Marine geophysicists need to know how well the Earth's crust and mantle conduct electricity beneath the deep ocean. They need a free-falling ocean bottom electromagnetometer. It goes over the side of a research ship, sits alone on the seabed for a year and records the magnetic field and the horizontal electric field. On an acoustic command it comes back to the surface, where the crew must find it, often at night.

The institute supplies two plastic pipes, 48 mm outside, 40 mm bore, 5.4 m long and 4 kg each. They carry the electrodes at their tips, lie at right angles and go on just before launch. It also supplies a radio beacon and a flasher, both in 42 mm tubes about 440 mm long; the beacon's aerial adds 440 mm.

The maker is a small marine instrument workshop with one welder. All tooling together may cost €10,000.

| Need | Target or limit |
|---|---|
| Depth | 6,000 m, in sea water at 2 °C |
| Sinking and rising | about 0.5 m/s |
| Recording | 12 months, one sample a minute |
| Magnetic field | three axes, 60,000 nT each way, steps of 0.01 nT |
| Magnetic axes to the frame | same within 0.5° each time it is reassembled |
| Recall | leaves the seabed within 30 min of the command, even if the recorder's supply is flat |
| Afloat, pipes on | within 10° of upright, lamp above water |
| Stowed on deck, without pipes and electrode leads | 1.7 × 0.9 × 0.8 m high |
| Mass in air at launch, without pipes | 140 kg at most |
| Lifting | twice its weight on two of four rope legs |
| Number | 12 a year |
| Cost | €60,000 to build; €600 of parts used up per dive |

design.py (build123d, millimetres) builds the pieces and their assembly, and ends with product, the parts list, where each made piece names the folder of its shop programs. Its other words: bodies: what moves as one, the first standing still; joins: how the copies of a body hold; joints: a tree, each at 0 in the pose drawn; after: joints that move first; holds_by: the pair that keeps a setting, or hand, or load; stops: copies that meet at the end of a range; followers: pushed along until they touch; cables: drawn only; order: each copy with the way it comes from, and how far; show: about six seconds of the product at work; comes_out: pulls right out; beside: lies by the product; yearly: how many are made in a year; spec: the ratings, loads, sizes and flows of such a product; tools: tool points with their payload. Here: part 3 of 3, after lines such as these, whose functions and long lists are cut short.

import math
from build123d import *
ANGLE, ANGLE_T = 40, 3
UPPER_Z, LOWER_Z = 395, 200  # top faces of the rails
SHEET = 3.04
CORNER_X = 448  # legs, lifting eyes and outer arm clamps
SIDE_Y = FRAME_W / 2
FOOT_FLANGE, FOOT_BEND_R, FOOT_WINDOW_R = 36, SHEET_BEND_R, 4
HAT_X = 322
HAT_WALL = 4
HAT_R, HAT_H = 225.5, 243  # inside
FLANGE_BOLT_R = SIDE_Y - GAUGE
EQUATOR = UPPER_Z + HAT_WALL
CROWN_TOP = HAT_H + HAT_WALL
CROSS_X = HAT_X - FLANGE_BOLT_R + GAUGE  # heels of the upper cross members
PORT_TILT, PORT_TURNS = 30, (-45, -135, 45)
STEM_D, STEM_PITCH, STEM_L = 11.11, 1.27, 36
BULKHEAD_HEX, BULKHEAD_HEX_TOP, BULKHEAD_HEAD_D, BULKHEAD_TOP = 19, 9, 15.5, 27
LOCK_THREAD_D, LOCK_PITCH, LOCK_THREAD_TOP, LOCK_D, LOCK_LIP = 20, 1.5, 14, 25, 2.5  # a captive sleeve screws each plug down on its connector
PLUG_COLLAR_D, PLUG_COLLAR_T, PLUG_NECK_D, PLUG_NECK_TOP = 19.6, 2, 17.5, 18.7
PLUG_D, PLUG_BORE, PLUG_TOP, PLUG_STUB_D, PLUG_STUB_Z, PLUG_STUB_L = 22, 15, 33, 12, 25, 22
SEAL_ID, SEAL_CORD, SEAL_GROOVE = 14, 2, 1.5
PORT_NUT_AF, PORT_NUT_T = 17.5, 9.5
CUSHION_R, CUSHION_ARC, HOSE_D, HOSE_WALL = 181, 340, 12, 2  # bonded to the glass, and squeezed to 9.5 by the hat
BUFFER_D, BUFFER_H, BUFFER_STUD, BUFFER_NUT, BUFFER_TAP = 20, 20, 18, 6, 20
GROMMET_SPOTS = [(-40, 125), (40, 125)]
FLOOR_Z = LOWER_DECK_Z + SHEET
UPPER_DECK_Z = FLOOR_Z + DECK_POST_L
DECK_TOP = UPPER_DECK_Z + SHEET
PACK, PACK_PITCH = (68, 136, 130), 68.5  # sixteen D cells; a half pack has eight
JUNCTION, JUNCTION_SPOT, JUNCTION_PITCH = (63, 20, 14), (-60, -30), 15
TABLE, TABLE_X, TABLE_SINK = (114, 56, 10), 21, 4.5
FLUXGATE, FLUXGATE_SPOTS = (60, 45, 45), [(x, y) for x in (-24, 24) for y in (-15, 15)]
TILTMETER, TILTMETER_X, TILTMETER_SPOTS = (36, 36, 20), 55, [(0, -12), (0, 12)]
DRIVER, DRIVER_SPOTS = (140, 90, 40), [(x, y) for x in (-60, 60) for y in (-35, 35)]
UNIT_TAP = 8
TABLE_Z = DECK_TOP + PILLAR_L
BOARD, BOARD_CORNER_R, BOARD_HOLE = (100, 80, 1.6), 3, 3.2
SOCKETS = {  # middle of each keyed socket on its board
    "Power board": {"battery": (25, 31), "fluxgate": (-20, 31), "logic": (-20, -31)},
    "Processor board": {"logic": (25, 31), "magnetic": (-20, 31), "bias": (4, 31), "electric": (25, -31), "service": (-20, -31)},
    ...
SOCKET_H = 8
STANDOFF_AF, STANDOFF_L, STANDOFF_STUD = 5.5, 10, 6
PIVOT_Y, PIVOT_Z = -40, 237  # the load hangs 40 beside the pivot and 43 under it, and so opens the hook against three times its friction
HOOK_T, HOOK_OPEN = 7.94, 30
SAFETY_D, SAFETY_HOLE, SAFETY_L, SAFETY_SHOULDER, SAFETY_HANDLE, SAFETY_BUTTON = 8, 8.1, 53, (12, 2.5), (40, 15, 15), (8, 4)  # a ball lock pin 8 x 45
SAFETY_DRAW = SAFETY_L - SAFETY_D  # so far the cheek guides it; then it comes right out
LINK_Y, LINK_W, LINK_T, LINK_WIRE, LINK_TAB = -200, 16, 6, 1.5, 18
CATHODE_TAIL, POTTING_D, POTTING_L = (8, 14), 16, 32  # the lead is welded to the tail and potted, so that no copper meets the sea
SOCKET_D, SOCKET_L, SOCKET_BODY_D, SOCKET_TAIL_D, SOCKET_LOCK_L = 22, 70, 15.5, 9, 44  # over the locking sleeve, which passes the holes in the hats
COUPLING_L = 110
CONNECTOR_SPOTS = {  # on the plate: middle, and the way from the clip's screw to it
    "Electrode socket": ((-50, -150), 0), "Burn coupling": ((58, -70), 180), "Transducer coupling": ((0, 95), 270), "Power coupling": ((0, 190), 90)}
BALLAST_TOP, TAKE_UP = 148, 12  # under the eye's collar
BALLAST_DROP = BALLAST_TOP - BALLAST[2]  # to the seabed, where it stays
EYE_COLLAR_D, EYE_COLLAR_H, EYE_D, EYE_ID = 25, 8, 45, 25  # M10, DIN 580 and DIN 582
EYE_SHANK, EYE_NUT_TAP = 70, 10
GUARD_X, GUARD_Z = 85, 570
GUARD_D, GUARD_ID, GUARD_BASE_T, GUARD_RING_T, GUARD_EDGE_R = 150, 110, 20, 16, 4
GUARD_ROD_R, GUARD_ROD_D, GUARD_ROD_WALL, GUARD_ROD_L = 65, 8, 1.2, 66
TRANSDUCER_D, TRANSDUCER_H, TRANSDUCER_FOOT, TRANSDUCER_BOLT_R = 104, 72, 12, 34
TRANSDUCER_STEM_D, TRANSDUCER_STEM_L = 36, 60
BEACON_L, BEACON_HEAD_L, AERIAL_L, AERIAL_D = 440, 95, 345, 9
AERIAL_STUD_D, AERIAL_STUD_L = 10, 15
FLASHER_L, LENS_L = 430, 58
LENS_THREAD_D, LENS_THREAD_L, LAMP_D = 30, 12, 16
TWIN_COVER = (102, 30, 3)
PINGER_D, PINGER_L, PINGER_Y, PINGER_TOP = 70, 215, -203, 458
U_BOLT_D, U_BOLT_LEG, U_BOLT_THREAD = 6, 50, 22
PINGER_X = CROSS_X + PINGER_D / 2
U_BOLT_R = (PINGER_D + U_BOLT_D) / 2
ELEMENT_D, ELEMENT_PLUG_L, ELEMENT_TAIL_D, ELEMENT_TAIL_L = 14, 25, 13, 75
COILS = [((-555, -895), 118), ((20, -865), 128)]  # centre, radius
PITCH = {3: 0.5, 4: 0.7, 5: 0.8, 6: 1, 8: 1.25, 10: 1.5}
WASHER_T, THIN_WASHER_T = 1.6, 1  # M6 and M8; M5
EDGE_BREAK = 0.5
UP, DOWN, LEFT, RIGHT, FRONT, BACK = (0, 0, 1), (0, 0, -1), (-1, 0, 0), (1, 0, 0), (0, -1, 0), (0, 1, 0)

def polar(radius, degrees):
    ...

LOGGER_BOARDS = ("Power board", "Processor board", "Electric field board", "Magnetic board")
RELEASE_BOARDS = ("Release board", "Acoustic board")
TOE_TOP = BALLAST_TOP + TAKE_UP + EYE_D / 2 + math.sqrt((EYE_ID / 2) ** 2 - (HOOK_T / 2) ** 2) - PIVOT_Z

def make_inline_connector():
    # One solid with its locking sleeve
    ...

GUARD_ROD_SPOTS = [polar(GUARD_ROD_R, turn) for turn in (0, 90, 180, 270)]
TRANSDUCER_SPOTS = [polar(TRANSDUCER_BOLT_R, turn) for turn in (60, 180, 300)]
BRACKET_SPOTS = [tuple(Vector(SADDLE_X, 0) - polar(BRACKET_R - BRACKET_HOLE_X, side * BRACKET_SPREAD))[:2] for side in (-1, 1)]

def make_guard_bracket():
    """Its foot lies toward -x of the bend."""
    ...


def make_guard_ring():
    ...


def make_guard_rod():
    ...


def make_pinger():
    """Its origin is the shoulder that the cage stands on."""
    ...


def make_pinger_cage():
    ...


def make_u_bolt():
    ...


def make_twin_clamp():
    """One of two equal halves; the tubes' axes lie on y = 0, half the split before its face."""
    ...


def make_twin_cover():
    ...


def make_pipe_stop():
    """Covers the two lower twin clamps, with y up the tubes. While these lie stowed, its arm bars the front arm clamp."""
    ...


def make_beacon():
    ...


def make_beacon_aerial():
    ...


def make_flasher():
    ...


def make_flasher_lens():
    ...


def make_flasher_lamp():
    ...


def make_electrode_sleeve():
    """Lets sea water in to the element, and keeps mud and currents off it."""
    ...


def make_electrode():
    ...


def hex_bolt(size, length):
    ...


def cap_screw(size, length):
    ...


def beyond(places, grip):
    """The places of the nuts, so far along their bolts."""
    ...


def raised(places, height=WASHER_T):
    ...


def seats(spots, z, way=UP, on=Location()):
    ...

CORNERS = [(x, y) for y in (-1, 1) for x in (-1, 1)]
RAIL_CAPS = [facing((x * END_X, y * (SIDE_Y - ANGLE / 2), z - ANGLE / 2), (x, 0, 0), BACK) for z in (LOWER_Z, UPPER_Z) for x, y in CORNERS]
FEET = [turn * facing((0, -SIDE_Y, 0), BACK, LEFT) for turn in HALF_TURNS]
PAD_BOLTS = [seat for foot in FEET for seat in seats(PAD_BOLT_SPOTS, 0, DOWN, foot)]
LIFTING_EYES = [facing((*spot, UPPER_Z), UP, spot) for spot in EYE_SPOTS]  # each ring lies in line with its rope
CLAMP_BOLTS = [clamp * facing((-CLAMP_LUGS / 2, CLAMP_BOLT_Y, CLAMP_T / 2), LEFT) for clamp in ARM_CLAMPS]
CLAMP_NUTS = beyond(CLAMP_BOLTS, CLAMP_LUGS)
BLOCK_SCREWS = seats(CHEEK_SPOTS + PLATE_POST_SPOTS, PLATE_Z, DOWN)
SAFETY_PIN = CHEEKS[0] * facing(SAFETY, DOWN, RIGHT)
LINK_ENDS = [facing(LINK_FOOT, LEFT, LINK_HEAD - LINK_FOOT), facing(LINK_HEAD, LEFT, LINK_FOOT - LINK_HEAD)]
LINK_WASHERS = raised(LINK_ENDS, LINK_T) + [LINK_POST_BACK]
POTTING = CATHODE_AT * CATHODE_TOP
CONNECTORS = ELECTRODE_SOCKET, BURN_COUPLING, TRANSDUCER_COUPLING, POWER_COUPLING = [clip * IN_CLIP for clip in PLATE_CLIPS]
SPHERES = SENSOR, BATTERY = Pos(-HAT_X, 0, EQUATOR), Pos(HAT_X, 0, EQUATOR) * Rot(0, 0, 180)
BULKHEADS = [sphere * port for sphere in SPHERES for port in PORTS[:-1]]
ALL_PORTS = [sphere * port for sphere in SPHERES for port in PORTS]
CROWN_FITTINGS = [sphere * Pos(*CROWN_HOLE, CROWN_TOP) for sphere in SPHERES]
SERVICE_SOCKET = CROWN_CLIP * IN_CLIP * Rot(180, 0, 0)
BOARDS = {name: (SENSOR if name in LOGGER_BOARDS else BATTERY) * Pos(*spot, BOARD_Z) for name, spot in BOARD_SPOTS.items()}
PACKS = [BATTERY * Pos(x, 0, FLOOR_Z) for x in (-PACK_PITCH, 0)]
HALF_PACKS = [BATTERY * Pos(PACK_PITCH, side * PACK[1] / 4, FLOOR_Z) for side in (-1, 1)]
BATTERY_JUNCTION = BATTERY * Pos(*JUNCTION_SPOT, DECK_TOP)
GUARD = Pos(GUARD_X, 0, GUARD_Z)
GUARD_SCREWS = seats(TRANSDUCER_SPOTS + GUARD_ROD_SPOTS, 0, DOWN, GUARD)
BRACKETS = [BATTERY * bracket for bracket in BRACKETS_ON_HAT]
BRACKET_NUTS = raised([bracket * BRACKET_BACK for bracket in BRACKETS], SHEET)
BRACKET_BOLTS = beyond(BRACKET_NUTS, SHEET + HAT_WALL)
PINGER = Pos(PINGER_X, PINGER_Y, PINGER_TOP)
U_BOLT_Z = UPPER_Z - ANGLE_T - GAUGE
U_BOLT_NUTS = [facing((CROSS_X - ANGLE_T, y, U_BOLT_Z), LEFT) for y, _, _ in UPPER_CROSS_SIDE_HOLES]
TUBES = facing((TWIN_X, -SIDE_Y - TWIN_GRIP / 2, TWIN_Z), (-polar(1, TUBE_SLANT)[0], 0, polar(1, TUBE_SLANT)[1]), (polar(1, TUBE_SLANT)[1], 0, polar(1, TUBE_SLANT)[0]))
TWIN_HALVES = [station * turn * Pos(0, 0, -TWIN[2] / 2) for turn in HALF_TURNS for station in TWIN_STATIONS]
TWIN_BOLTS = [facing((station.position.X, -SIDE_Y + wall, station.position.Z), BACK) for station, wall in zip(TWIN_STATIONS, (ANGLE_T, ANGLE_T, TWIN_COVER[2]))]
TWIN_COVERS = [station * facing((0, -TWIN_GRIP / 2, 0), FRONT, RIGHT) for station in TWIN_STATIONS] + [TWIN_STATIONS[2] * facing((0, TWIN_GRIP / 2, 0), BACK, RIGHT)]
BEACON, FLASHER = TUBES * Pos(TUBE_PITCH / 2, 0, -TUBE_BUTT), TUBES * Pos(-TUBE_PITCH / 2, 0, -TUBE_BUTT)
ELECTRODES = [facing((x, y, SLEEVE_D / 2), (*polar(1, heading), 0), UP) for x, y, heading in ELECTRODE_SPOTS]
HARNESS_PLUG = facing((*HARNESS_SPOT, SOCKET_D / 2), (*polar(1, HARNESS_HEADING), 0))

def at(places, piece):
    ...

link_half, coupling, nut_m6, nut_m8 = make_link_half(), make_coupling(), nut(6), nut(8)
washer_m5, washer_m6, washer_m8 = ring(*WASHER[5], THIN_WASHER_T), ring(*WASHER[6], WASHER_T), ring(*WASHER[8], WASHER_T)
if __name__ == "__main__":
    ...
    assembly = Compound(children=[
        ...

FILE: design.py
        *at(seats(GUARD_ROD_SPOTS, GUARD_BASE_T, on=GUARD), make_guard_rod()),  # Guard rod
        GUARD * Pos(0, 0, GUARD_BASE_T + GUARD_ROD_L) * make_guard_ring(),  # Guard ring-1
        *at(raised(GUARD_SCREWS[3:], THIN_WASHER_T), cap_screw(5, 100)),  # Guard screw
        *at(BRACKETS, make_guard_bracket()),  # Guard bracket
        *at(seats(BRACKET_SPOTS, GUARD_BASE_T + SHEET, on=GUARD), cap_screw(6, 20)),  # Bracket screw
        *at(BRACKET_BOLTS, washer_m6),  # Bracket washer
        *at(raised(BRACKET_BOLTS), hex_bolt(6, 20)),  # Bracket bolt
        *at(BRACKET_NUTS, nut_m6),  # Bracket nut
        PINGER * make_pinger(),  # Pinger-1
        PINGER * make_pinger_cage(),  # Pinger cage-1
        Pos(PINGER_X, PINGER_Y, U_BOLT_Z) * make_u_bolt(),  # U-bolt-1
        *at(U_BOLT_NUTS, nut_m6),  # U-bolt nut
        *at(TWIN_HALVES, make_twin_clamp()),  # Twin clamp
        *at(TWIN_BOLTS, hex_bolt(8, 70)),  # Twin bolt
        TWIN_COVERS[0] * make_pipe_stop(),  # Pipe stop-1
        *at(TWIN_COVERS[2:], make_twin_cover()),  # Twin cover
        *at(raised(TWIN_COVERS[:2], SHEET) + raised(TWIN_COVERS[2:3], TWIN_COVER[2]), nut_m8),  # Twin nut
        BEACON * make_beacon(),  # Beacon-1
        BEACON * Pos(0, 0, BEACON_L) * make_beacon_aerial(),  # Beacon aerial-1
        FLASHER * make_flasher(),  # Flasher-1
        FLASHER * Pos(0, 0, FLASHER_L) * make_flasher_lens(),  # Flasher lens-1
        FLASHER * Pos(0, 0, FLASHER_L) * make_flasher_lamp(),  # Flasher lamp-1
        *at(ELECTRODES, make_electrode_sleeve()),  # Electrode sleeve
        *at(ELECTRODES, make_electrode()),  # Electrode
        HARNESS_PLUG * make_inline_connector(),  # Electrode plug-1
    ])


# ==== The product

TITANIUM, ACETAL = "titanium grade 2", "acetal (POM)"
GREY, BLUE, ORANGE, WHITE = "#a9b4c2 plastic", "#2f8fe0 plastic", "#fa5f1e plastic", "white plastic"
MADE = [  # material, finish, pieces
    (TITANIUM, "titanium", ["Front rail", "Rear rail", "Lower rail", "Post", "Beacon post", "Rail cap", "Upper cross member", "Lower cross member",
                            "Eye pad", "Leg", "Foot", "Hook", "Hook pin", "Stanchion", "Guard rod", "Guard bracket", "Hat dowel", "Pipe stop"]),
    ("HDPE", ORANGE, ["Upper hat", "Lower hat"]),
    ("PP", "#d5e2ee plastic", ["Foot pad"]),
    ("PVC", GREY, ["Release plate", "Seat ring", "Keel", "Keel pin"]),
    ("PVC", WHITE, ["Electrode sleeve"]),
    (ACETAL, GREY, ["Arm clamp", "Cheek", "Link post"]),
    (ACETAL, WHITE, ["Ballast seat", "Port washer", "Flange shim", "Battery nest"]),
    (ACETAL, BLUE, ["Guard base", "Guard ring"]),
    (ACETAL, "#1c3aa0 plastic", ["Cable keeper"]),
    (ACETAL, "#22b0b0 plastic", ["Keeper base"]),
    (ACETAL, "black plastic", ["Keeper cap"]),
    ("PETG", "#f5c431 plastic", ["Pinger cage"]),
    ("stainless steel 316", "stainless steel", ["Cathode"]),
    ("aluminium 5052-H32", "aluminium", ["Lower deck", "Upper deck"]),
    ("aluminium 6061-T6", "aluminium", ["Deck post"]),
    ("phenolic laminate", "#7a4a22 plastic", ["Sensor pillar", "Sensor table"]),
    ("foam", "black foam", ["Battery pad"]),
    ("FR4", "green", [*LOGGER_BOARDS, "Release board"]),
]
FASTENERS = [  # titanium in the sea, brass near the fluxgate
    (TITANIUM, "titanium", {
        "Pad bolt": "ISO4017 M6x25", "Pad washer": "ISO7089 M6", "Pad nut": "ISO7040 M6", "Lifting eye bolt": "ISO4017 M10x20",
        "Clamp screw": "ISO4762 M6x20", "Clamp bolt": "ISO4017 M6x40", "Clamp washer": "ISO7089 M6", "Clamp nut": "ISO7040 M6",
        "Plate bolt": "ISO4017 M8x35", "Seat bolt": "ISO4017 M8x40", "Plate washer": "ISO7089 M8", "Plate nut": "ISO7040 M8", "Plate screw": "ISO4762 M5x16",
        "Block screw": "ISO4762 M6x35", "Block washer": "ISO7089 M6",
        "Link foot bolt": "ISO4017 M6x40", "Link head bolt": "ISO4017 M6x25", "Link washer": "ISO7089 M6", "Link nut": "ISO7040 M6",
        "Flange bolt": "ISO4017 M8x25", "Inner flange bolt": "ISO4017 M8x30", "Flange washer": "ISO7089 M8", "Flange nut": "ISO7040 M8",
        "Crown bolt": "ISO4017 M8x40", "Crown washer": "ISO7089 M8", "Dome nut": "DIN1587 M8",
        "Clip screw": "ISO4762 M5x16", "Clip washer": "ISO7089 M5", "Clip nut": "ISO7040 M5",
        "Transducer screw": "ISO4762 M5x30", "Guard screw": "ISO4762 M5x100", "Guard washer": "ISO7089 M5",
        "Bracket screw": "ISO4762 M6x20", "Bracket bolt": "ISO4017 M6x20", "Bracket washer": "ISO7089 M6", "Bracket nut": "ISO7040 M6",
        "Trim bolt": "ISO4017 M6x40", "Trim washer": "ISO7089 M6", "Trim nut": "ISO7040 M6",
        "U-bolt nut": "ISO7040 M6", "Twin bolt": "ISO4017 M8x70", "Twin nut": "ISO7040 M8"}),
    ("titanium grade 5", "titanium", {"Pin clip": "DIN6799 8"}),  # springs back into its groove
    ("stainless steel 316", "stainless steel", {"Ballast nut": "ISO7040 M10"}),  # stays on the seabed
    ("brass", "brass", {
        "Buffer washer": "ISO7089 M6", "Buffer screw": "ISO4762 M6x10", "Nest screw": "ISO4762 M6x16", "Deck screw": "ISO4762 M5x12",
        "Board screw": "ISO7045 M3x6", "Driver screw": "ISO4762 M4x10", "Pillar screw": "ISO4762 M4x12", "Sensor screw": "ISO4762 M4x16"}),
]


def thread(male, size, start, end, spot=(0, 0), pitch=None):
    return {"male": male, "d": size, "pitch": pitch or PITCH[size], "from": [*spot, start], "to": [*spot, end]}


def unit(name, material, finish, grams, *threads):
    return {"bought": name, "material": material, "finish": finish, "grams": grams} | ({"threads": list(threads)} if threads else {})


def tapped_unit(name, material, finish, grams, spots):
    return unit(name, material, finish, grams, *[thread(False, 4, 0, UNIT_TAP, spot) for spot in spots])


STEM_THREAD = thread(True, STEM_D, -10, -STEM_L, pitch=STEM_PITCH)
LINK = "electrolytic release link, 316 wire in moulded tabs, 2 kN, parts in 15 min at 0.7 A"
PLUG = "underwater right-angle cable plug with captive locking sleeve, 6 pins, 300 V 5 A"
PACK_UNIT = "primary lithium battery pack, {} D cells, 14.4 V {} Ah, with protection by fuse, diodes and thermal cut-out"
TRANSDUCER = "acoustic transponder transducer 8 to 16 kHz, 6000 m"
BEACON_UNIT = "VHF radio beacon with aerial, own cells and pressure switch, 7300 m"
FLASHER_UNIT = "xenon flasher lamp with own cells and pressure switch, 7300 m"
BOUGHT = {
    "Lower hemisphere": unit("borosilicate glass hemisphere 17 inch, 6700 m", "glass", "clear", 8850),
    "Upper hemisphere": unit("borosilicate glass hemisphere 17 inch, 6700 m, with four drilled ports", "glass", "clear", 8850),
    "Seam tape": unit("butyl sealing strip under three turns of 50 mm tape", "rubber", "black rubber", 200),
    "Bulkhead connector": unit("underwater bulkhead connector 7/16-20 UNF, 6 pins, 300 V 5 A, 700 bar", TITANIUM, "titanium", 45, STEM_THREAD,
                               thread(True, LOCK_THREAD_D, BULKHEAD_HEX_TOP, LOCK_THREAD_TOP, pitch=LOCK_PITCH)),
    "Vacuum port": unit("vacuum port 7/16-20 UNF with sealing screw", TITANIUM, "titanium", 30, STEM_THREAD),
    "Port seal": {"bought": f"ORING {SEAL_ID}x{SEAL_CORD}", "material": "rubber NBR"},
    "Thrust washer": unit("flat washer 7/16 inch, 12 x 28 x 1.5", "brass", "brass", 6),
    "Disc spring": unit("disc spring DIN 2093 A, 25 x 12.2 x 1.5, copper beryllium", "copper beryllium", "bronze", 4.5),
    "Port nut": unit("hexagon nut 7/16-20 UNF", "brass", "brass", 13, thread(False, STEM_D, 0, PORT_NUT_T, pitch=STEM_PITCH)),
    "Cable plug": unit(PLUG, "rubber CR", "black rubber", 25),
    "Locking sleeve": unit(PLUG, ACETAL, "#c81e28 plastic", 2.5, thread(False, LOCK_THREAD_D, BULKHEAD_HEX_TOP + EDGE_BREAK, LOCK_THREAD_TOP + PLUG_COLLAR_T, pitch=LOCK_PITCH)),
    "Electrode socket": unit("underwater in-line socket with locking sleeve, 6 pins, 300 V 5 A", "rubber CR", "black rubber", 35),
    "Electrode plug": unit("underwater in-line plug with locking sleeve, 6 pins, 300 V 5 A", "rubber CR", "black rubber", 35),
    "Service socket": unit("underwater in-line socket with blanking plug and locking sleeve, 6 pins, 300 V 5 A", "rubber CR", "black rubber", 40),
    # Their pins differ in number, so that none mates with another
    **{f"{name} coupling": unit(f"underwater in-line plug and socket with locking sleeves, {pins} pins, 300 V 5 A", "rubber CR", "black rubber", 50)
       for name, pins in (("Burn", 2), ("Transducer", 3), ("Power", 4))},
    "Cushion hose": unit("neoprene rubber hose 12 x 2, 1075 long", "rubber CR", "black rubber", 80) | {"tube": HOSE_D},
    "Sealant bed": unit("elastic polyurethane sealant, 50 ml", "rubber PU", "grey rubber", 60),
    "Keel bed": unit("elastic polyurethane sealant, 8 ml", "rubber PU", "grey rubber", 9),
    "Lower bumper": unit("rubber edge strip, U section 12 x 7 for 3 mm sheet, 910 long", "rubber CR", "black rubber", 70),
    "Upper bumper": unit("rubber edge strip, U section 12 x 7 for 3 mm sheet, 1225 long", "rubber CR", "black rubber", 95),
    "Trim weight": unit("lead trim weight 2.2 kg, with two bolt holes", "lead", "dark grey paint", 2200),
    "Battery junction": unit("distribution block with four keyed sockets of 2 pins, 5 A, self-adhesive", "plastic", "black plastic", 20),
    # Rubber between two brass plates, drawn as one solid
    "Rubber buffer": unit("rubber buffer mount 20 x 20 M6, stud 18 mm and tapped hole, brass", "brass", "black rubber", 20,
                          thread(True, 6, 0, -BUFFER_STUD), thread(False, 6, BUFFER_H, BUFFER_H - BUFFER_NUT)),
    "Grommet": unit("rubber grommet for a 20 mm hole, 20 x 15, 3 mm panel", "rubber", "black rubber", 2.2) | {"flexible": True},
    "Desiccant": unit("silica gel pack 25 g, self-adhesive", "paper", WHITE, 25),
    "Standoff": unit("hexagon standoff M3 x 10, male-female, brass", "brass", "brass", 2,
                     thread(True, 3, 0, -STANDOFF_STUD), thread(False, 3, STANDOFF_L, STANDOFF_L - STANDOFF_STUD)),
    "Acoustic board": unit("acoustic transponder and command module with an analogue status input, 14.4 V, 165 uA listening", "FR4", "green", 120),
    "Fluxgate": tapped_unit("three-axis ring-core fluxgate sensor, 60000 nT, 0.01 nT", "plastic", "black plastic", 180, FLUXGATE_SPOTS),
    "Tiltmeter": tapped_unit("two-axis tilt sensor, 20 degrees, 5 V 4 mA", "plastic", "blue plastic", 40, TILTMETER_SPOTS),
    "Fluxgate driver": tapped_unit("screened fluxgate drive module, three channels of 6.25 mV/nT, each with a 16-bit bias of 60000 nT set by a serial line, 12 V 0.6 W",
                                   "aluminium", "aluminium", 450, DRIVER_SPOTS),
    "Battery pack": unit(PACK_UNIT.format(16, 56), "plastic", "#3558a8 plastic", 1700),
    "Half pack": unit(PACK_UNIT.format(8, 28), "plastic", "#3558a8 plastic", 850),
    "Hook bush": unit("flanged plain bush 10 x 12 x 10, flange 18, plastic", "filled pa6 with solid lubricant", "dark grey plastic", 0.7),
    "Burn link foot": unit(LINK, "plastic", "#7a3b22 plastic", 4),
    "Burn link head": unit(LINK, "plastic", "#7a3b22 plastic", 4),
    "Safety pin": unit("ball lock pin 8 x 45, T handle, stainless, 28 kN double shear", "stainless steel 304", "stainless steel", 31),
    "Cathode potting": unit("polyurethane potting compound for underwater splices, 6 ml", "rubber PU", "black rubber", 7),
    "P-clip": unit("P-clip for 22 mm, black nylon, with M5 hole", "PA6", "black plastic", 2.2),
    "Twin clamp": unit("twin pipe clamp DIN 3015-3, group 5, for 42 mm, one half", "PP", WHITE, 25),
    "Twin cover": unit("cover plate for twin pipe clamp DIN 3015-3, group 5, stainless A4", "stainless steel 316", "stainless steel", 70),
    "U-bolt": unit("U-bolt pipe clamp M6, for 70 mm", TITANIUM, "titanium", 28, *[
        {"male": True, "d": U_BOLT_D, "pitch": PITCH[U_BOLT_D], "from": [-U_BOLT_LEG, y, 0], "to": [U_BOLT_THREAD - U_BOLT_LEG, y, 0]} for y in (-U_BOLT_R, U_BOLT_R)]),
    "Lifting eye": unit("eye nut DIN582 M10, 230 kg, titanium", TITANIUM, "titanium", 45, thread(False, 10, 0, EYE_NUT_TAP)),
    "Ballast": unit("cast lead sinker 43 kg, with bolt hole and four sockets", "lead", "dark grey paint", 42800),
    "Ballast eye": unit("eye bolt M10 x 70, ring as DIN580, 230 kg, stainless A4", "stainless steel 316", "stainless steel", 125, thread(True, 10, 0, -EYE_SHANK)),
    "Ballast spring": unit("hollow rubber spring DIN 9835, 40 x 13.5 x 32, 70 Shore A", "rubber CR", "black rubber", 48),
    "Ballast washer": unit("large washer M10, 40 x 3, stainless A4", "stainless steel 316", "stainless steel", 28),
    "Transducer": unit(TRANSDUCER, "potted ceramic", "#23262e plastic", 1000),
    "Transducer foot": unit(TRANSDUCER, "phosphor bronze", "bronze", 600, *[thread(False, 5, 0, TRANSDUCER_FOOT, spot) for spot in TRANSDUCER_SPOTS]),
    "Pinger": unit("acoustic pinger with own cells, 6000 m", "plastic", "#1c1f26 plastic", 1300),
    "Beacon": unit(BEACON_UNIT, "aluminium", "white paint", 1150, thread(False, AERIAL_STUD_D, BEACON_L, BEACON_L - AERIAL_STUD_L - 2)),
    "Beacon aerial": unit(BEACON_UNIT, "plastic", "#2b3140 plastic", 150, thread(True, AERIAL_STUD_D, 0, -AERIAL_STUD_L)),
    "Flasher": unit(FLASHER_UNIT, "aluminium", "white paint", 1100, thread(True, LENS_THREAD_D, FLASHER_L, FLASHER_L + LENS_THREAD_L, pitch=1.5)),
    "Flasher lens": unit(FLASHER_UNIT, "PC", "clear", 70, thread(False, LENS_THREAD_D, 0, LENS_THREAD_L + 2, pitch=1.5)),
    "Flasher lamp": unit(FLASHER_UNIT, "glass", "#ffd9d0 plastic", 10),
    "Electrode": unit("silver-silver chloride electrode, potted, with porous filter", "plastic", "#7d5a1e plastic", 45),
}


def copies(name, *numbers):
    return [f"{name}-{n}" for n in numbers or (1,)]


def span(first, count):
    return range(first, first + count)

# ---- Joins. The frame is TIG-welded under argon, and drilled afterwards.
# The hemispheres meet dry and are held shut by a vacuum of 0.3 bar absolute; only the tape over their seam is listed
RAILS = {-1: ("Front rail-1", "Lower rail-1"), 1: ("Rear rail-1", "Lower rail-2")}
POST_SIDES = [*zip(copies("Post", *span(1, 7)), [y for _, y in CORNERS + CORNERS[1:]]), ("Beacon post-1", -1)]
WELDS = [(post, rail) for post, side in POST_SIDES for rail in RAILS[side]]
WELDS += [(f"{kind} cross member-{n}", RAILS[side][level]) for level, kind in enumerate(("Upper", "Lower")) for n in (1, 2) for side in RAILS]
WELDS += [pair for n, (_, side) in enumerate(CORNERS, 1) for pair in (
    (f"Leg-{n}", RAILS[side][1]), (f"Rail cap-{n}", RAILS[side][1]), (f"Rail cap-{n + 4}", RAILS[side][0]), (f"Eye pad-{n}", RAILS[side][0]))]
WELDS += [(f"Foot-{n}", bar) for n in (1, 2) for bar in (f"Lower rail-{n}", *copies("Lower cross member", 1, 2))]
WELDS += [("Hat dowel-1", "Front rail-1"), ("Hat dowel-2", "Rear rail-1")]  # after the drilling
GLUED = [(f"{piece}-{n}", f"{base}-{n}") for n in (1, 2) for piece, base in (
    ("Sealant bed", "Lower hemisphere"), ("Seat ring", "Sealant bed"), ("Keel bed", "Lower hemisphere"), ("Keel", "Keel bed"), ("Cushion hose", "Lower hemisphere"),
    ("Seam tape", "Lower hemisphere"), ("Seam tape", "Upper hemisphere"), ("Lower bumper", "Lower deck"), ("Upper bumper", "Upper deck"), ("Desiccant", "Upper deck"))]
GLUED += [(f"Cushion hose-{n + 2}", f"Upper hemisphere-{n}") for n in (1, 2)] + [(f"Keel pin-{n}", f"Keel-{(n + 1) // 2}") for n in span(1, 4)]
GLUED += [(f"Electrode-{n}", f"Electrode sleeve-{n}") for n in span(1, 5)]
GLUED += [("Cathode potting-1", "Cathode-1"), ("Battery pad-1", "Upper deck-2"), ("Battery junction-1", "Upper deck-2"), ("Pinger cage-1", "Pinger-1")]
PRESSED = [("Hook bush-1", "Hook-1"), ("Flasher lamp-1", "Flasher-1")] + [(f"Cable plug-{n}", f"Bulkhead connector-{n}") for n in span(1, 6)]
SNAPPED = [(f"Pin clip-{n}", f"Hook pin-{n}") for n in (1, 2)] + [(f"Grommet-{n}", f"Upper deck-{(n + 1) // 2}") for n in span(1, 4)]
CLAMPED = [(f"P-clip-{n}", f"{connector}-1") for n, connector in enumerate((*CONNECTOR_SPOTS, "Service socket"), 1)] + [("U-bolt-1", "Pinger-1")]
CLAMPED += [(f"Twin clamp-{n}", tube) for n in (4, 5, 6) for tube in ("Beacon-1", "Flasher-1")]
JOINS = [[*pair, how] for how, pairs in (("weld", WELDS), ("glue", GLUED), ("press", PRESSED), ("snap", SNAPPED), ("clamp", CLAMPED)) for pair in pairs]


# ---- Order of assembly

def put(names, way=UP, travel=80):
    return {"put": names, "from": tuple(way), "travel": travel}


def lead(names, *moves):
    """A way round corners, from the place outward."""
    return {"put": names, "path": list(moves)}


def fit(name, places, numbers=None, travel=50):
    """Steps that bring those copies in along their own axes."""
    ways = {}
    for n in numbers or span(1, len(places)):
        ways.setdefault(tuple(round(v, 5) for v in places[n - 1].z_axis.direction), []).append(f"{name}-{n}")
    return [put(names, way, travel) for way, names in ways.items()]


def built(name, steps, way=UP, travel=300):
    """A group that is put together on the bench, and then brought in."""
    return [{"group": name, "steps": steps}, put([f"@{name}"], way, travel)]


def clipped(connector, n, way):
    """A connector comes with its P-clip round it."""
    return [*built(connector, [{"put": [f"{connector}-1"]}, put([f"P-clip-{n}"], way)], UP, 60), put([f"Clip washer-{n}"])]


FRAME_STEPS = [
    {"put": ["Lower rail-1"]}, put(copies("Lower cross member", 1, 2), BACK), put(["Lower rail-2"], BACK),
    put(copies("Leg", *span(1, 4)), DOWN), put(copies("Foot", 1, 2), DOWN), *fit("Rail cap", RAIL_CAPS, span(1, 4)),
    put(copies("Post", *span(1, 7)) + ["Beacon post-1"]),
    *built("front rail", [{"put": ["Front rail-1"]}, put(copies("Eye pad", 1, 2), DOWN)]), put(copies("Upper cross member", 1, 2), BACK),
    *built("rear rail", [{"put": ["Rear rail-1"]}, put(copies("Eye pad", 3, 4), DOWN)], BACK),
    *fit("Rail cap", RAIL_CAPS, span(5, 4)), put(copies("Hat dowel", 1, 2)),
    *fit("Foot pad", FEET), *fit("Pad bolt", PAD_BOLTS), *fit("Pad washer", beyond(PAD_BOLTS, 0)), *fit("Pad nut", beyond(PAD_BOLTS, 0)),
    put(copies("Arm clamp", 1, 2)), put(copies("Arm clamp", *span(3, 4)), BACK),
    lead(copies("Clamp screw", 1, 2), (0, 0, -60), (0, -100, 0)), lead(copies("Clamp screw", 3, 4), (0, 0, -60), (0, 100, 0)),
    lead(copies("Clamp screw", *span(5, 8)), (0, -70, 0), (0, 0, 100)),
    *fit("Clamp washer", CLAMP_BOLTS + CLAMP_NUTS), *fit("Clamp bolt", CLAMP_BOLTS), *fit("Clamp nut", CLAMP_NUTS),
    *[lead([f"Lifting eye bolt-{n}"], (0, 0, -45), (-50 * x, -50 * y, 0), (0, 0, 120)) for n, (x, y) in enumerate(CORNERS, 1)], *fit("Lifting eye", LIFTING_EYES)]

RELEASE_STEPS = [
    {"group": "release plate", "steps": [
        {"put": ["Release plate-1"]}, put(copies("Cheek", 1, 2) + ["Link post-1"]), *fit("Block washer", BLOCK_SCREWS), *fit("Block screw", BLOCK_SCREWS),
        *built("cathode", [{"put": ["Cathode-1"]}, {"put": ["Cathode potting-1"], "in_place": "poured"}], UP, 80),
        *[step for n, (name, place) in enumerate(zip(CONNECTOR_SPOTS, CONNECTORS), 1) for step in clipped(name, n, place.z_axis.direction)], put(copies("Plate screw", *span(1, 6)))]},
    lead(["@release plate"], (0, 0, 15), (0, -560, 0)),
    put(copies("Ballast seat", *span(1, 4)), DOWN), put(copies("Plate washer", *span(1, 8))), put(copies("Plate bolt", *span(1, 4)) + copies("Seat bolt", *span(1, 4))),
    put(copies("Plate nut", *span(1, 4)), DOWN),
    # The hook is swung into the eye and pinned, and the link is bolted on without load
    put(["Ballast eye-1"], DOWN),
    {"group": "hook", "steps": [{"put": ["Hook-1"]}, put(["Hook bush-1"], RIGHT, 20)]},
    put(["@hook"], UP, 280) | {"turn": {"at": (0, PIVOT_Y, PIVOT_Z), "axis": LEFT, "angle": HOOK_OPEN}},
    put(copies("Hook pin", 1, 2), LEFT), put(copies("Pin clip", 1, 2)), put(["Safety pin-1"], LEFT),
    put(["Burn link foot-1", "Burn link head-1"], LEFT), *fit("Link washer", LINK_WASHERS, travel=10),
    put(["Link foot bolt-1", "Link head bolt-1"], LEFT), lead(["Link nut-1"], (12, 0, 0), (0, 0, 80)), put(["Link nut-2"], RIGHT)]
# Last on the lander itself, before the electrodes are laid beside it, and anew for each dive
BALLAST_STEPS = [put([name], DOWN) for name in ("Ballast-1", "Ballast spring-1", "Ballast washer-1", "Ballast nut-1")]


def sphere_steps(n, in_lower_hat, on_lower_deck, before_buffer_screws, between_decks, on_upper_deck, boards):
    """Builds, closes and tapes sphere 1 or 2, and lays it in its hat."""
    four, ports, bulkheads = span(4 * n - 3, 4), span(4 * n - 3, 4), span(3 * n - 2, 3)
    posts = span(1, 4 * len(LOGGER_BOARDS)) if n == 1 else span(1 + 4 * len(LOGGER_BOARDS), 4 * len(RELEASE_BOARDS))
    inward = beyond(ALL_PORTS, 0)
    return [put([f"Lower hat-{n}"], UP, 300), *in_lower_hat, *built(f"sphere {n}", [
        {"put": [f"Lower hemisphere-{n}"]}, {"put": [f"Keel bed-{n}"], "in_place": "poured"},
        *built(f"keel {n}", [{"put": [f"Keel-{n}"]}, put(copies("Keel pin", 2 * n - 1, 2 * n), DOWN)], DOWN, 80), put([f"Cushion hose-{n}"], DOWN, 160),
        {"put": [f"Sealant bed-{n}"], "in_place": "poured"}, put([f"Seat ring-{n}"], UP, 220), put(copies("Rubber buffer", *four), UP, 200),
        *built(f"lower deck {n}", [{"put": [f"Lower deck-{n}"]}, {"put": [f"Lower bumper-{n}"], "in_place": "wound"},
                                   put(copies("Deck post", *four)), put(copies("Deck screw", *four), DOWN), *on_lower_deck], UP, 180),
        *before_buffer_screws, put(copies("Buffer washer", *four), UP, 160), put(copies("Buffer screw" if n == 1 else "Nest screw", *span(1, 4)), UP, 160), *between_decks,
        *built(f"upper deck {n}", [
            {"put": [f"Upper deck-{n}"]}, {"put": [f"Upper bumper-{n}"], "in_place": "wound"}, put(copies("Grommet", 2 * n - 1, 2 * n), UP, 20), put([f"Desiccant-{n}"]), *on_upper_deck,
            put(copies("Standoff", *posts), UP, 20), put([f"{board}-1" for board in boards], UP, 40), put(copies("Board screw", *posts), UP, 20)], UP, 60),
        put(copies("Deck screw", *span(4 * n + 5, 4))),
        *built(f"lid {n}", [
            {"put": [f"Upper hemisphere-{n}"]}, put([f"Cushion hose-{n + 2}"], UP, 140),
            *fit("Port seal", ALL_PORTS, ports), *fit("Bulkhead connector", BULKHEADS, bulkheads), put([f"Vacuum port-{n}"]),
            *fit("Port washer", inward, ports), *fit("Thrust washer", inward, ports), *fit("Disc spring", inward, ports), *fit("Port nut", inward, ports)], UP, 220),
        {"put": [f"Seam tape-{n}"], "in_place": "wound"},
        *[put([f"Cable plug-{k}", f"Locking sleeve-{k}"], BULKHEADS[k - 1].z_axis.direction, 50) for k in bulkheads]])]


SENSOR_HEAD_STEPS = built("sensor head", [
    {"put": ["Sensor pillar-1"]}, put(["Sensor table-1"]), put(copies("Sensor screw", 1, 2)), put(["Fluxgate-1", "Tiltmeter-1"]), put(copies("Sensor screw", *span(3, 6)), DOWN)], UP, 60)
GUARD_STEPS = [
    *built("transducer", [
        {"put": ["Guard base-1"]}, put(["Transducer-1", "Transducer foot-1"]), *fit("Guard washer", GUARD_SCREWS), put(copies("Transducer screw", 1, 2, 3), DOWN),
        put(copies("Guard bracket", 1, 2)), put(copies("Bracket screw", 1, 2)),
        put(copies("Guard rod", *span(1, 4))), put(["Guard ring-1"]), put(copies("Guard screw", *span(1, 4)), DOWN, 120), put(copies("Stanchion", 1, 2), DOWN)]),
    *fit("Bracket washer", BRACKET_BOLTS), *fit("Bracket bolt", BRACKET_BOLTS), *fit("Bracket nut", BRACKET_NUTS, travel=20)]
UNDER_GUARD = [(0, 0, 40), (-80, 0, 0), (0, 0, 280)]
TRIM_STEPS = [put(["Trim weight-1"], UP, 260), put(copies("Trim washer", 1, 2), UP, 260), put(copies("Trim bolt", 1, 2), UP, 260),
              put(copies("Trim washer", 3, 4), DOWN), put(copies("Trim nut", 1, 2), DOWN)]
SPHERE_STEPS = [
    put(copies("Flange shim", 1, 2)),
    *sphere_steps(1, TRIM_STEPS, [put(["Fluxgate driver-1"], UP, 160), put(copies("Driver screw", *span(1, 4)), DOWN)], [], [],
                  [*SENSOR_HEAD_STEPS, put(copies("Pillar screw", 1, 2), DOWN)], LOGGER_BOARDS),
    *sphere_steps(2, [], [], [put(["Battery nest-1"], UP, 160)], [put(copies("Battery pack", 1, 2) + ["Half pack-1"], UP, 160), put(["Half pack-2"], UP, 160)],
                  [put(["Battery pad-1"], DOWN), put(["Battery junction-1"])], RELEASE_BOARDS),
    # Each lead is threaded through its hat's hole as the hat comes down, and is then coupled on the release plate
    *built("hat 1", [{"put": ["Upper hat-1"]}, put(["Crown washer-1"], DOWN, 260), put(["Crown bolt-1"], DOWN, 260), put(["Cable keeper-1"]), put(["Dome nut-1"]),
                     *clipped("Service socket", 5, SERVICE_SOCKET.z_axis.direction), put(["Clip screw-1"]), put(["Clip washer-6"], DOWN, 260), put(["Clip nut-1"], DOWN, 260)]),
    # The transducer goes on and comes off with its hat
    *built("hat 2", [{"put": ["Upper hat-2"]}, put(["Crown washer-2"], DOWN, 260), put(["Crown bolt-2"], DOWN, 260), put(["Keeper base-1"]),
                     put(["Keeper cap-1"]), put(["Dome nut-2"]), put(copies("Flange washer", 13, 14)), *GUARD_STEPS]),
    put(copies("Flange washer", *span(1, 10)), UP, 320), put(copies("Flange bolt", *span(1, 10)), UP, 320), put(copies("Flange washer", 15, 16), DOWN),
    put(["Flange washer-11"], UP, 320), put(["Inner flange bolt-1"], UP, 320), lead(["Flange washer-12"], *UNDER_GUARD), lead(["Inner flange bolt-2"], *UNDER_GUARD),
    lead(copies("Flange nut", 1, 3, 5, 7), (0, 0, -50), (0, -100, 0)), lead(copies("Flange nut", 2, 4, 6, 8), (0, 0, -50), (0, 100, 0)),
    lead(copies("Flange nut", *span(9, 4)), (0, 0, -50), (0, 400, 0)), put(copies("Flange nut", 13, 14), DOWN)]

PINGER_STEPS = [*built("pinger", [{"put": ["Pinger-1"]}, put(["Pinger cage-1"])]), put(["U-bolt-1"], RIGHT), lead(copies("U-bolt nut", 1, 2), (-50, 0, 0), (0, 30, 0), (0, 0, 120))]
BEACON_BOLT_STEP = lead(copies("Twin bolt", 1, 2), (0, 120, 0), (0, 0, 200))
BEACON_STEPS = [
    put(copies("Twin clamp", 1, 2), FRONT), put(["Beacon-1", "Beacon aerial-1"], FRONT), put(["Flasher-1", "Flasher lens-1", "Flasher lamp-1"], FRONT),
    lead(["Twin clamp-3"], tuple(220 * TUBES.z_axis.direction), (0, 60, 0)), put(copies("Twin clamp", 4, 5, 6), FRONT),
    lead(["Twin cover-2"], (0, 3, 0), (-100, 0, 150)), lead(["Twin bolt-3"], (0, 75, 0), (-100, 0, 150)), put(["Pipe stop-1", "Twin cover-1"], FRONT), put(copies("Twin nut", 1, 2, 3), FRONT)]
ELECTRODE_STEPS = [put(copies("Electrode sleeve", *span(1, 5)) + ["Electrode plug-1"]), *fit("Electrode", beyond(ELECTRODES, 0), travel=80)]
ORDER = [*FRAME_STEPS, *RELEASE_STEPS, *PINGER_STEPS, BEACON_BOLT_STEP, *SPHERE_STEPS, *BEACON_STEPS, *BALLAST_STEPS, *ELECTRODE_STEPS]


# ---- Cables and ropes. Each inner lead ends in a keyed plug, of which only the socket is drawn

def cable(diameter, finish, *points):
    points = [Vector(point) for point in points]
    ways = [((b - here).normalized() if b != here else Vector()) + ((here - a).normalized() if a != here else Vector())
            for a, here, b in zip(points[:1] + points, points, points[1:] + points[-1:])]
    return {"d": diameter, "finish": finish, "through": [["frame", [round(v, 1) for v in point], [round(v, 3) for v in way.normalized()]] for point, way in zip(points, ways)]}


def of(place, *points):
    return [(place * Pos(Vector(point))).position for point in points]


def over_hat(side, azimuth, latitude, lift=10):
    out, up = polar(HAT_R + HAT_WALL + lift, latitude)
    return side * HAT_X + polar(out, azimuth)[0], polar(out, azimuth)[1], EQUATOR + up


def from_plug(n, aside=0):
    """Out of a plug's stub and through the hole in the crown."""
    return of(BULKHEADS[n], (PLUG_STUB_L, aside, PLUG_STUB_Z), (PLUG_STUB_L + 14, aside, PLUG_STUB_Z + 1), (PLUG_STUB_L + 34, aside, PLUG_STUB_Z + 4))


def from_stem(n):
    """Down from a connector's stem and round a loop, whose slack lets the lid be lifted to unplug it."""
    loop = coil((106, 0), 26, 116, 225, 1.25, -36)
    return of(BULKHEADS[n], (0, 0, -STEM_L), (0, 0, -STEM_L - 20)) + of(SPHERES[n // 3] * Rot(0, 0, PORT_TURNS[n % 3]), *loop)


def from_junction(n):
    return of(BATTERY_JUNCTION, *[(JUNCTION_PITCH * (n - 1.5), 0, JUNCTION[2] + rise) for rise in (0, 22)])


def from_socket(board, name):
    foot = BOARD[2] + (SOCKET_H if board == "Acoustic board" else 0)
    return of(BOARDS[board], (*SOCKETS[board][name], foot), (*SOCKETS[board][name], foot + 22))


def through_deck(sphere, n, aside):
    """Upward through a grommet."""
    x, y = GROMMET_SPOTS[n]
    return of(sphere, (x + aside, y, UPPER_DECK_Z - 16), (x + aside, y, DECK_TOP + 16))


def from_pack(place, x, y):
    """Out of the side of a pack, at that distance from its middle."""
    out = Vector(x, y).normalized()
    return of(place, (x, y, 60), Vector(x, y, 62) + out * 15)


def from_end(place, end):
    """Straight out of a connector's tail."""
    return of(place, (0, 0, end), (0, 0, end + math.copysign(22, end)))


def coil(centre, radius, z, start, turns, climb=0.0):
    steps = round(abs(turns) * 8)
    return [Vector(*centre, z + climb * k / steps) + Vector(polar(radius, start + math.copysign(45, turns) * k)) for k in range(steps + 1)]


def mirrored(points, x, y):
    return [(x * a, y * b, c) for a, b, c in points]


BLACK, RED, GREY_LEAD, ROPE = "black rubber", "#c81e28 rubber", "#8d8f9c rubber", "#f2f0ea fabric"
DRIVER_TOP = FLOOR_Z + DRIVER[2]
SENSOR_Z = TABLE_Z + TABLE[2] + 10
SOCKET_END, COUPLING_END = SOCKET_L - SOCKET_LOCK_L / 2, COUPLING_L / 2

# Supplies, each of primary lithium cells, fused and behind diodes:
#   logger   two packs and a half pack, 14.4 V 140 Ah -> junction -> power coupling, which is mated to switch on -> power board, fuse 0.5 A
#            12 V 50 mA, for 5 s a minute -> fluxgate driver -> fluxgate; its three outputs -> magnetic board
#            5 V, 3 mA asleep and 46 mA for those 5 s -> processor board -> magnetic board (thermometer; tiltmeter and vacuum sensor, switched)
#            and electric field board (five electrodes). The mean is 10.8 mA, or 94 Ah a year, of the 112 Ah that the cells give at 2 C.
#            bias line, processor board -> fluxgate driver: it backs the main field off in steps of 1.83 nT, and its three codes are logged with each sample;
#            the converter reads the rest, 327 nT each way, in steps of 0.01 nT
#   release  one half pack, 14.4 V 28 Ah -> release board, fuse 2 A -> acoustic board (165 uA) -> transducer coupling -> transducer
#            burn output, 0.7 A constant -> coupling -> red lead -> link -> sea water -> cathode -> black lead; in air no current flows
#   beacon, flasher and pinger have their own cells
# The vacuum is read before launch: the sensor sphere's over the service lead, the battery sphere's in the acoustic reply.
INNER_CABLES = [
    cable(4, RED, *from_stem(2), *from_socket("Power board", "battery")[::-1]),
    cable(4, RED, *from_socket("Power board", "logic"), *of(SENSOR, (10, 34, 60), (-34, 12, 60)), *from_socket("Processor board", "logic")[::-1]),
    cable(4, RED, *from_socket("Power board", "fluxgate"), *of(SENSOR, (46, 107, 56)), *through_deck(SENSOR, 1, 3)[::-1], *of(SENSOR, (43, 80, -45), (43, 30, DRIVER_TOP + 20), (43, 30, DRIVER_TOP))),
    cable(4, GREY_LEAD, *from_socket("Processor board", "bias"), *of(SENSOR, (-52, 0, 76), (-10, 62, 78), (28, 110, 62)), *through_deck(SENSOR, 1, -3)[::-1],
          *of(SENSOR, (28, 80, -45), (20, 30, DRIVER_TOP + 20), (20, 30, DRIVER_TOP))),
    cable(4, GREY_LEAD, *from_socket("Magnetic board", "fluxgate"), *of(SENSOR, (-48, 107, 56)), *through_deck(SENSOR, 0, -3)[::-1], *of(SENSOR, (-43, 80, -45), (-43, 30, DRIVER_TOP + 20), (-43, 30, DRIVER_TOP))),
    cable(5, GREY_LEAD, *of(SENSOR, (0, FLUXGATE[1] / 2, SENSOR_Z), (0, 45, SENSOR_Z), (-25, 110, 75)), *through_deck(SENSOR, 0, 3)[::-1], *of(SENSOR, (-20, 80, -45), (-10, 30, DRIVER_TOP + 20), (-10, 30, DRIVER_TOP))),
    cable(3, GREY_LEAD, *of(SENSOR, (TILTMETER_X, TILTMETER[1] / 2, SENSOR_Z), (TILTMETER_X - 4, 38, SENSOR_Z - 4), (10, 52, 90), (-40, 34, 62)), *from_socket("Magnetic board", "tilt")[::-1]),
    cable(4, GREY_LEAD, *from_socket("Processor board", "magnetic"), *of(SENSOR, (-88, 0, 62)), *from_socket("Magnetic board", "bus")[::-1]),
    cable(4, GREY_LEAD, *from_socket("Processor board", "electric"), *of(SENSOR, (0, -89, 68)), *from_socket("Electric field board", "bus")[::-1]),
    cable(4, BLACK, *from_stem(1), *from_socket("Processor board", "service")[::-1]),
    cable(5, GREY_LEAD, *from_stem(0), *from_socket("Electric field board", "electrodes")[::-1]),
    *[cable(4, RED, *from_pack(PACKS[n], 0, PACK[1] / 2), *through_deck(BATTERY, 0, aside), *of(BATTERY, (-45 + aside, 90, 75), (-52 + 3 * aside, 0, 75)), *from_junction(n + 1)[::-1]) for n, aside in ((0, -3), (1, 3))],
    cable(4, RED, *from_stem(4), *from_junction(0)[::-1]),
    cable(4, RED, *from_pack(HALF_PACKS[0], PACK[0] / 2, 0), *of(BATTERY, (130, 10, -62), (122, 80, -58), (88, 124, -52), (48, 132, -36)), *through_deck(BATTERY, 1, -3),
          *of(BATTERY, (24, 100, 70), (-10, 30, 88), (-32, -15, 72)), *from_junction(3)[::-1]),
    cable(4, RED, *from_pack(HALF_PACKS[1], 0, PACK[1] / 4), *through_deck(BATTERY, 1, 3), *of(BATTERY, (45, 107, 56)), *from_socket("Release board", "battery")[::-1]),
    cable(4, RED, *from_stem(5), *from_socket("Release board", "burn")[::-1]),
    cable(4, GREY_LEAD, *from_socket("Release board", "acoustic"), *of(BATTERY, (0, 27, 72)), *from_socket("Acoustic board", "release")[::-1]),
    cable(4, BLACK, *from_stem(3), *of(BATTERY, (70, -20, 80), (-70, 15, 90)), *from_socket("Acoustic board", "transducer")[::-1]),
]

CROWN_Z, CROWN_COIL = EQUATOR + CROWN_TOP, (-HAT_X + 28, -6)
STEM_END = GUARD_Z + GUARD_BASE_T - TRANSDUCER_STEM_L
TIED_X, TIED_Z = CROSS_X + 6, UPPER_Z - ANGLE_T - ANGLE / 2
TIES = [(1, -150), (-1, -150), (1, 150), (-1, 150), (1, 200)]  # side and y


def past_cross_member(n):
    """Downward, past the tie that takes a snag off the plug."""
    side, y = TIES[n]
    return [(side * (TIED_X + out), y, TIED_Z + up) for out, up in ((5, 40), (0, 12), (0, -16))]


def tie(side, y):
    top, low, toe = UPPER_Z - ANGLE_T + 2, UPPER_Z - ANGLE_T - ANGLE - 2, CROSS_X - ANGLE
    points = [(TIED_X + 6, TIED_Z), (CROSS_X + 3, top - 1), (CROSS_X - 5, top), (toe + 5, top), (toe - 2, top - 2), (toe + 1, top - 9), (CROSS_X - 9, low + 3), (CROSS_X, low), (TIED_X + 6, TIED_Z)]
    return cable(2.5, "black plastic", *[(side * x, y, z) for x, z in points])


# Every lead out of a hat ends in a locked connector outside it. These are parted before the hat is lifted, and slide through its holes.
OUTER_CABLES = [
    # power, from both spheres down to its coupling
    cable(9, BLACK, *from_plug(4), over_hat(1, 65, 34), over_hat(1, 105, 26), (135, 203, 482), (100, 202, 452), *past_cross_member(4), (112, 194, 285), (104, 190, 242),
          *from_end(POWER_COUPLING, -COUPLING_END)[::-1]),
    cable(9, BLACK, *from_plug(2), over_hat(-1, 37, 26), *past_cross_member(3), (-110, 178, 285), (-104, 189, 242), *from_end(POWER_COUPLING, COUPLING_END)[::-1]),
    # the transducer's, from the battery sphere and from its stem
    cable(8, GREY_LEAD, *from_plug(3), over_hat(1, 143, 26), *past_cross_member(2), (108, 115, 285), (103, 97, 242), *from_end(TRANSDUCER_COUPLING, COUPLING_END)[::-1]),
    cable(8, GREY_LEAD, (GUARD_X, 0, STEM_END), (GUARD_X, 0, STEM_END - 20), (84, 26, 482), (68, 66, 458), (40, 90, 425), (30, 98, 390), (20, 98, 335), (-55, 95, 296), (-100, 95, 280),
          (-110, 95, 250), *from_end(TRANSDUCER_COUPLING, -COUPLING_END)[::-1]),
    # the burn output, down to its coupling, and from there to link and cathode, which are changed with their plug
    cable(7, BLACK, *from_plug(5), over_hat(1, -140, 26), *past_cross_member(0), (78, -60, 305), (66, 20, 285), (59, 36, 250), *from_end(BURN_COUPLING, -COUPLING_END)[::-1]),
    cable(5, RED, *of(BURN_COUPLING, (0, 0, COUPLING_END)), (52, -142, 234), (34, -152, 258), (18, -186, 290), (-2, -222, 280),
          *of(LINK_ENDS[0], (0, -LINK_W / 2 - 15, LINK_T / 2), (0, -LINK_W / 2, LINK_T / 2))),
    cable(4, BLACK, *of(BURN_COUPLING, (0, 0, COUPLING_END)), (59, -142, 236), (58, -150, 275), (52, -156, 315), *from_end(POTTING, POTTING_L)[::-1]),
    # electrodes, down to their socket
    cable(9, GREY_LEAD, *from_plug(0), over_hat(-1, -37, 26), *past_cross_member(1), (-80, -110, 305), (-62, -64, 282), (-52, -56, 246), *from_end(ELECTRODE_SOCKET, SOCKET_END)[::-1]),
    *[tie(side, y) for side, y in TIES],
    # the service lead, coiled on the crown and led under its keeper to its clip
    cable(8, BLACK, *from_plug(1), (-478, -85, 582), (-494, -25, 606), (-478, 30, CROWN_Z + 2), (-425, 80, CROWN_Z + 10), *coil(CROWN_COIL, 122, CROWN_Z + 6, 90, -2, 8),
          *coil(CROWN_COIL, 112, CROWN_Z + 14, 45, -1.625, -8), *of(CROWN_FITTINGS[0], (-58, -12, 6), (-24, 22, 6), (8, 30, 6), (55, 12, 6), (100, -30, 8)),
          *from_end(SERVICE_SOCKET, SOCKET_END)[::-1]),
    cable(14, "#c9a47c fabric", (-232, 42, CROWN_Z + 8), (-262, 6, CROWN_Z + 20), (-329, -56, CROWN_Z + 22), (-385, -100, CROWN_Z + 22), (-416, -128, CROWN_Z - 8), (-420, -130, 590)),  # its tie
    # a cord on the other keeper, for the leads of its hat while they are uncoupled
    cable(5, BLACK, *of(CROWN_FITTINGS[1], *coil((0, 0), 28, 14, 0, -0.875), (46, -2, 14), (60, -6, 11), (78, -8, 4), (98, 12, 3), (70, 30, 3))),
]


def electrode_lead(n, finish, coil_n, start, turns, *onward):
    centre, radius = COILS[coil_n]
    return cable(6, finish, *of(ELECTRODES[n], (0, 0, -ELEMENT_TAIL_L), (0, 0, -ELEMENT_TAIL_L - 15)), *coil(centre, radius + 7 * (n % 3), 3.5, start, turns, 24), *onward,
                 *from_end(HARNESS_PLUG, SOCKET_END)[::-1])


LOOSE_BIGHT = [(-70, -1065, 4), (-185, -1060, 4), (-258, -975, 4), (-235, -850, 4), (-290, -775, 4), (-385, -805, 4)]
ELECTRODE_LEADS = [electrode_lead(0, BLACK, 0, 10, 4.25, (-560, -740, 20), (-450, -770, 12)), electrode_lead(1, RED, 0, -25, -3.75, (-440, -825, 12)), electrode_lead(2, BLACK, 0, -10, -3.875),
                   electrode_lead(3, RED, 1, 250, 2.875, (-150, -1010, 10), *[(x, y, z + 6) for x, y, z in LOOSE_BIGHT[2:]]), electrode_lead(4, BLACK, 1, 190, -2.625, *LOOSE_BIGHT)]

# The lifting bridle: four legs of about 0.8 m, with taped splices, from the corner eyes to two knots that the crane's hook takes together; and a grab loop at the beacon's end
EYE_Z = UPPER_Z + EYE_D / 2 + 2
SPLICE = [(305, 255, 445), (276, 250, 451), (235, 238, 458), (190, 222, 462)]
KNOTS = [(-18, -100, 492), (58, -112, 510)]
LEG_ENDS = [[(-120, -190, 450), (-58, -150, 450), (-44, -85, 436), (-26, -26, 440), (-14, -45, 470), KNOTS[0]],
            [(168, -185, 478), (128, -142, 492), (70, -115, 466), (34, -78, 442), (20, -24, 446), (32, -50, 482), KNOTS[1]],
            [(-110, 180, 450), (-35, 90, 460), (-18, -20, 480), KNOTS[0]], [(110, 185, 450), (25, 110, 455), (8, -20, 480), KNOTS[1]]]
ROPES = [rope for (x, y), ends in zip(CORNERS, LEG_ENDS) for rope in (
    cable(10, ROPE, *mirrored([(335, 258, 440), (395, 274, 424), (CORNER_X - 18, FLANGE_BOLT_R + 14, EYE_Z), (CORNER_X, FLANGE_BOLT_R, EYE_Z), (CORNER_X - 4, FLANGE_BOLT_R - 21, EYE_Z + 2),
                               (385, 247, 432), (335, 256, 442), *SPLICE], x, y), *ends),
    cable(26, ROPE, *mirrored([(345, 258, 440), (325, 257, 442), (296, 254, 446)], x, y)),
    cable(19, BLACK, *mirrored([(292, 253, 447), *SPLICE[1:]], x, y)))]
ROPES += [
    cable(10, ROPE, (-CORNER_X - 12, FLANGE_BOLT_R, EYE_Z + 6), (-538, 230, 432), (-610, 195, 464), (-671, 120, 503), (-679, 40, 508), (-642, -90, 498), (-590, -195, 480), (-515, -248, 440), (-CORNER_X - 12, -FLANGE_BOLT_R, EYE_Z + 6)),
    cable(34, ROPE, (-28, -98, 505), KNOTS[0], (-6, -104, 478)), cable(36, ROPE, (30, -108, 508), KNOTS[1], (92, -118, 522)),
    cable(11, ROPE, (-50, -140, 455), (-66, -95, 510), (-45, -80, 540), (-5, -85, 530), KNOTS[1]),
    cable(16, BLACK, (92, -118, 522), (125, -128, 544), (165, -146, 560), (203, -170, 560), (196, -178, 530), (150, -160, 522), (85, -128, 512)),
    *[cable(4, ROPE, (193, -289, z), (194, -265, z), (160, -200, z + 8), (135, -170, z + 12), (100, -167, z + 14), (76, -198, z + 14), (88, -232, z + 10), (146, -288, z), (170, -289, z), (193, -289, z)) for z in (250, 285)],
]
# The safety pin's lanyard ends in a red flag, which is tucked in where the crane hooks on; the pin is drawn before launch
FLAG = [(-42, -80, 541), (-22, -82, 538), (-2, -86, 529)]
LANYARD = cable(3, ROPE, *of(SAFETY_PIN, *[(-SAFETY_HANDLE[0] / 2 - out, 0, SAFETY_HANDLE[2] / 2) for out in (0, 10)]), (-30, -62, 310), (-28, -70, 400), (-50, -72, 480), FLAG[0])
LANYARD["through"][0][0] = LANYARD["through"][1][0] = "safety pin"
ROPES += [LANYARD, cable(17, RED, *FLAG)]

product = {
    "name": "Two-sphere ocean bottom electromagnetometer",
    "yearly": 12,
    "pieces": {name: {"folder": name.lower().replace(" ", "_").replace("-", "_"), "material": material, "finish": finish} for material, finish, names in MADE for name in names}
    | {name: {"bought": size, "material": material, "finish": finish} for material, finish, sizes in FASTENERS for name, size in sizes.items()} | BOUGHT,
    "bodies": {"frame": ["Front rail-1"], "hook": ["Hook-1", "Hook bush-1", "Burn link head-1", "Link washer-2", "Link head bolt-1", "Link nut-2"],
               "ballast": ["Ballast-1", "Ballast eye-1", "Ballast spring-1", "Ballast washer-1", "Ballast nut-1"], "safety pin": ["Safety pin-1"]},
    "joins": JOINS,
    "joints": [
        {"name": "safety", "type": "slide", "on": "frame", "moves": "safety pin", "at": SAFETY_PIN.position, "axis": LEFT, "range": [0, SAFETY_DRAW], "comes_out": True},
        {"name": "release", "type": "hinge", "on": "frame", "moves": "hook", "at": [0, PIVOT_Y, PIVOT_Z], "axis": LEFT, "range": [0, HOOK_OPEN],
         "after": {"safety": SAFETY_DRAW}, "holds_by": ["Burn link foot-1", "Burn link head-1"]},
        # Once off its spigots the ballast falls freely, and the lander rises from it
        {"name": "drop", "type": "slide", "on": "frame", "moves": "ballast", "at": [0, 0, BALLAST_TOP], "axis": DOWN, "range": [0, BALLAST_DROP], "comes_out": True}],
    "followers": [{"joint": "drop", "between": ["Ballast eye-1", "Hook-1"], "toward": 1}],
    "stops": [{"joint": "safety", "at": 0, "between": ["Safety pin-1", "Cheek-1"]},
              {"joint": "release", "at": 0, "between": ["Burn link head-1", "Burn link foot-1"]}, {"joint": "release", "at": HOOK_OPEN, "between": ["Hook-1", "Hook pin-2"]},
              {"joint": "drop", "at": 0, "between": ["Ballast-1", "Ballast seat-1"]}],
    "tools": [{"on": "Hook-1", "at": [0, 0, PIVOT_Z + TOE_TOP], "payload_kg": 43}],
    "cables": INNER_CABLES + OUTER_CABLES + ELECTRODE_LEADS + ROPES,
    "order": ORDER,
    "beside": copies("Electrode", *span(1, 5)) + copies("Electrode sleeve", *span(1, 5)) + ["Electrode plug-1"],
    "show": [{"move": {"safety": SAFETY_DRAW}, "seconds": 1.5}, {"move": {"release": HOOK_OPEN}, "seconds": 3}, {"light": True, "seconds": 1.5}],
    "spec": {"grams": 120000, "volts": 14.4, "ip": 68,
             # A landing at 0.5 m/s; twice the weight on two of the bridle's legs, on a crane at sea; a foot dragged over the deck
             "loads": [{"on": "Hook-1", "newtons": 1900, "way": DOWN, "at": [0, 0, PIVOT_Z + TOE_TOP]},
                       {"on": "Lifting eye-1", "newtons": 1600, "way": [CORNER_X, FLANGE_BOLT_R, 630]},
                       {"on": "Foot-1", "newtons": 600, "way": FRONT, "at": [0, -SIDE_Y, FOOT_BEND_R + SHEET]}]},
}
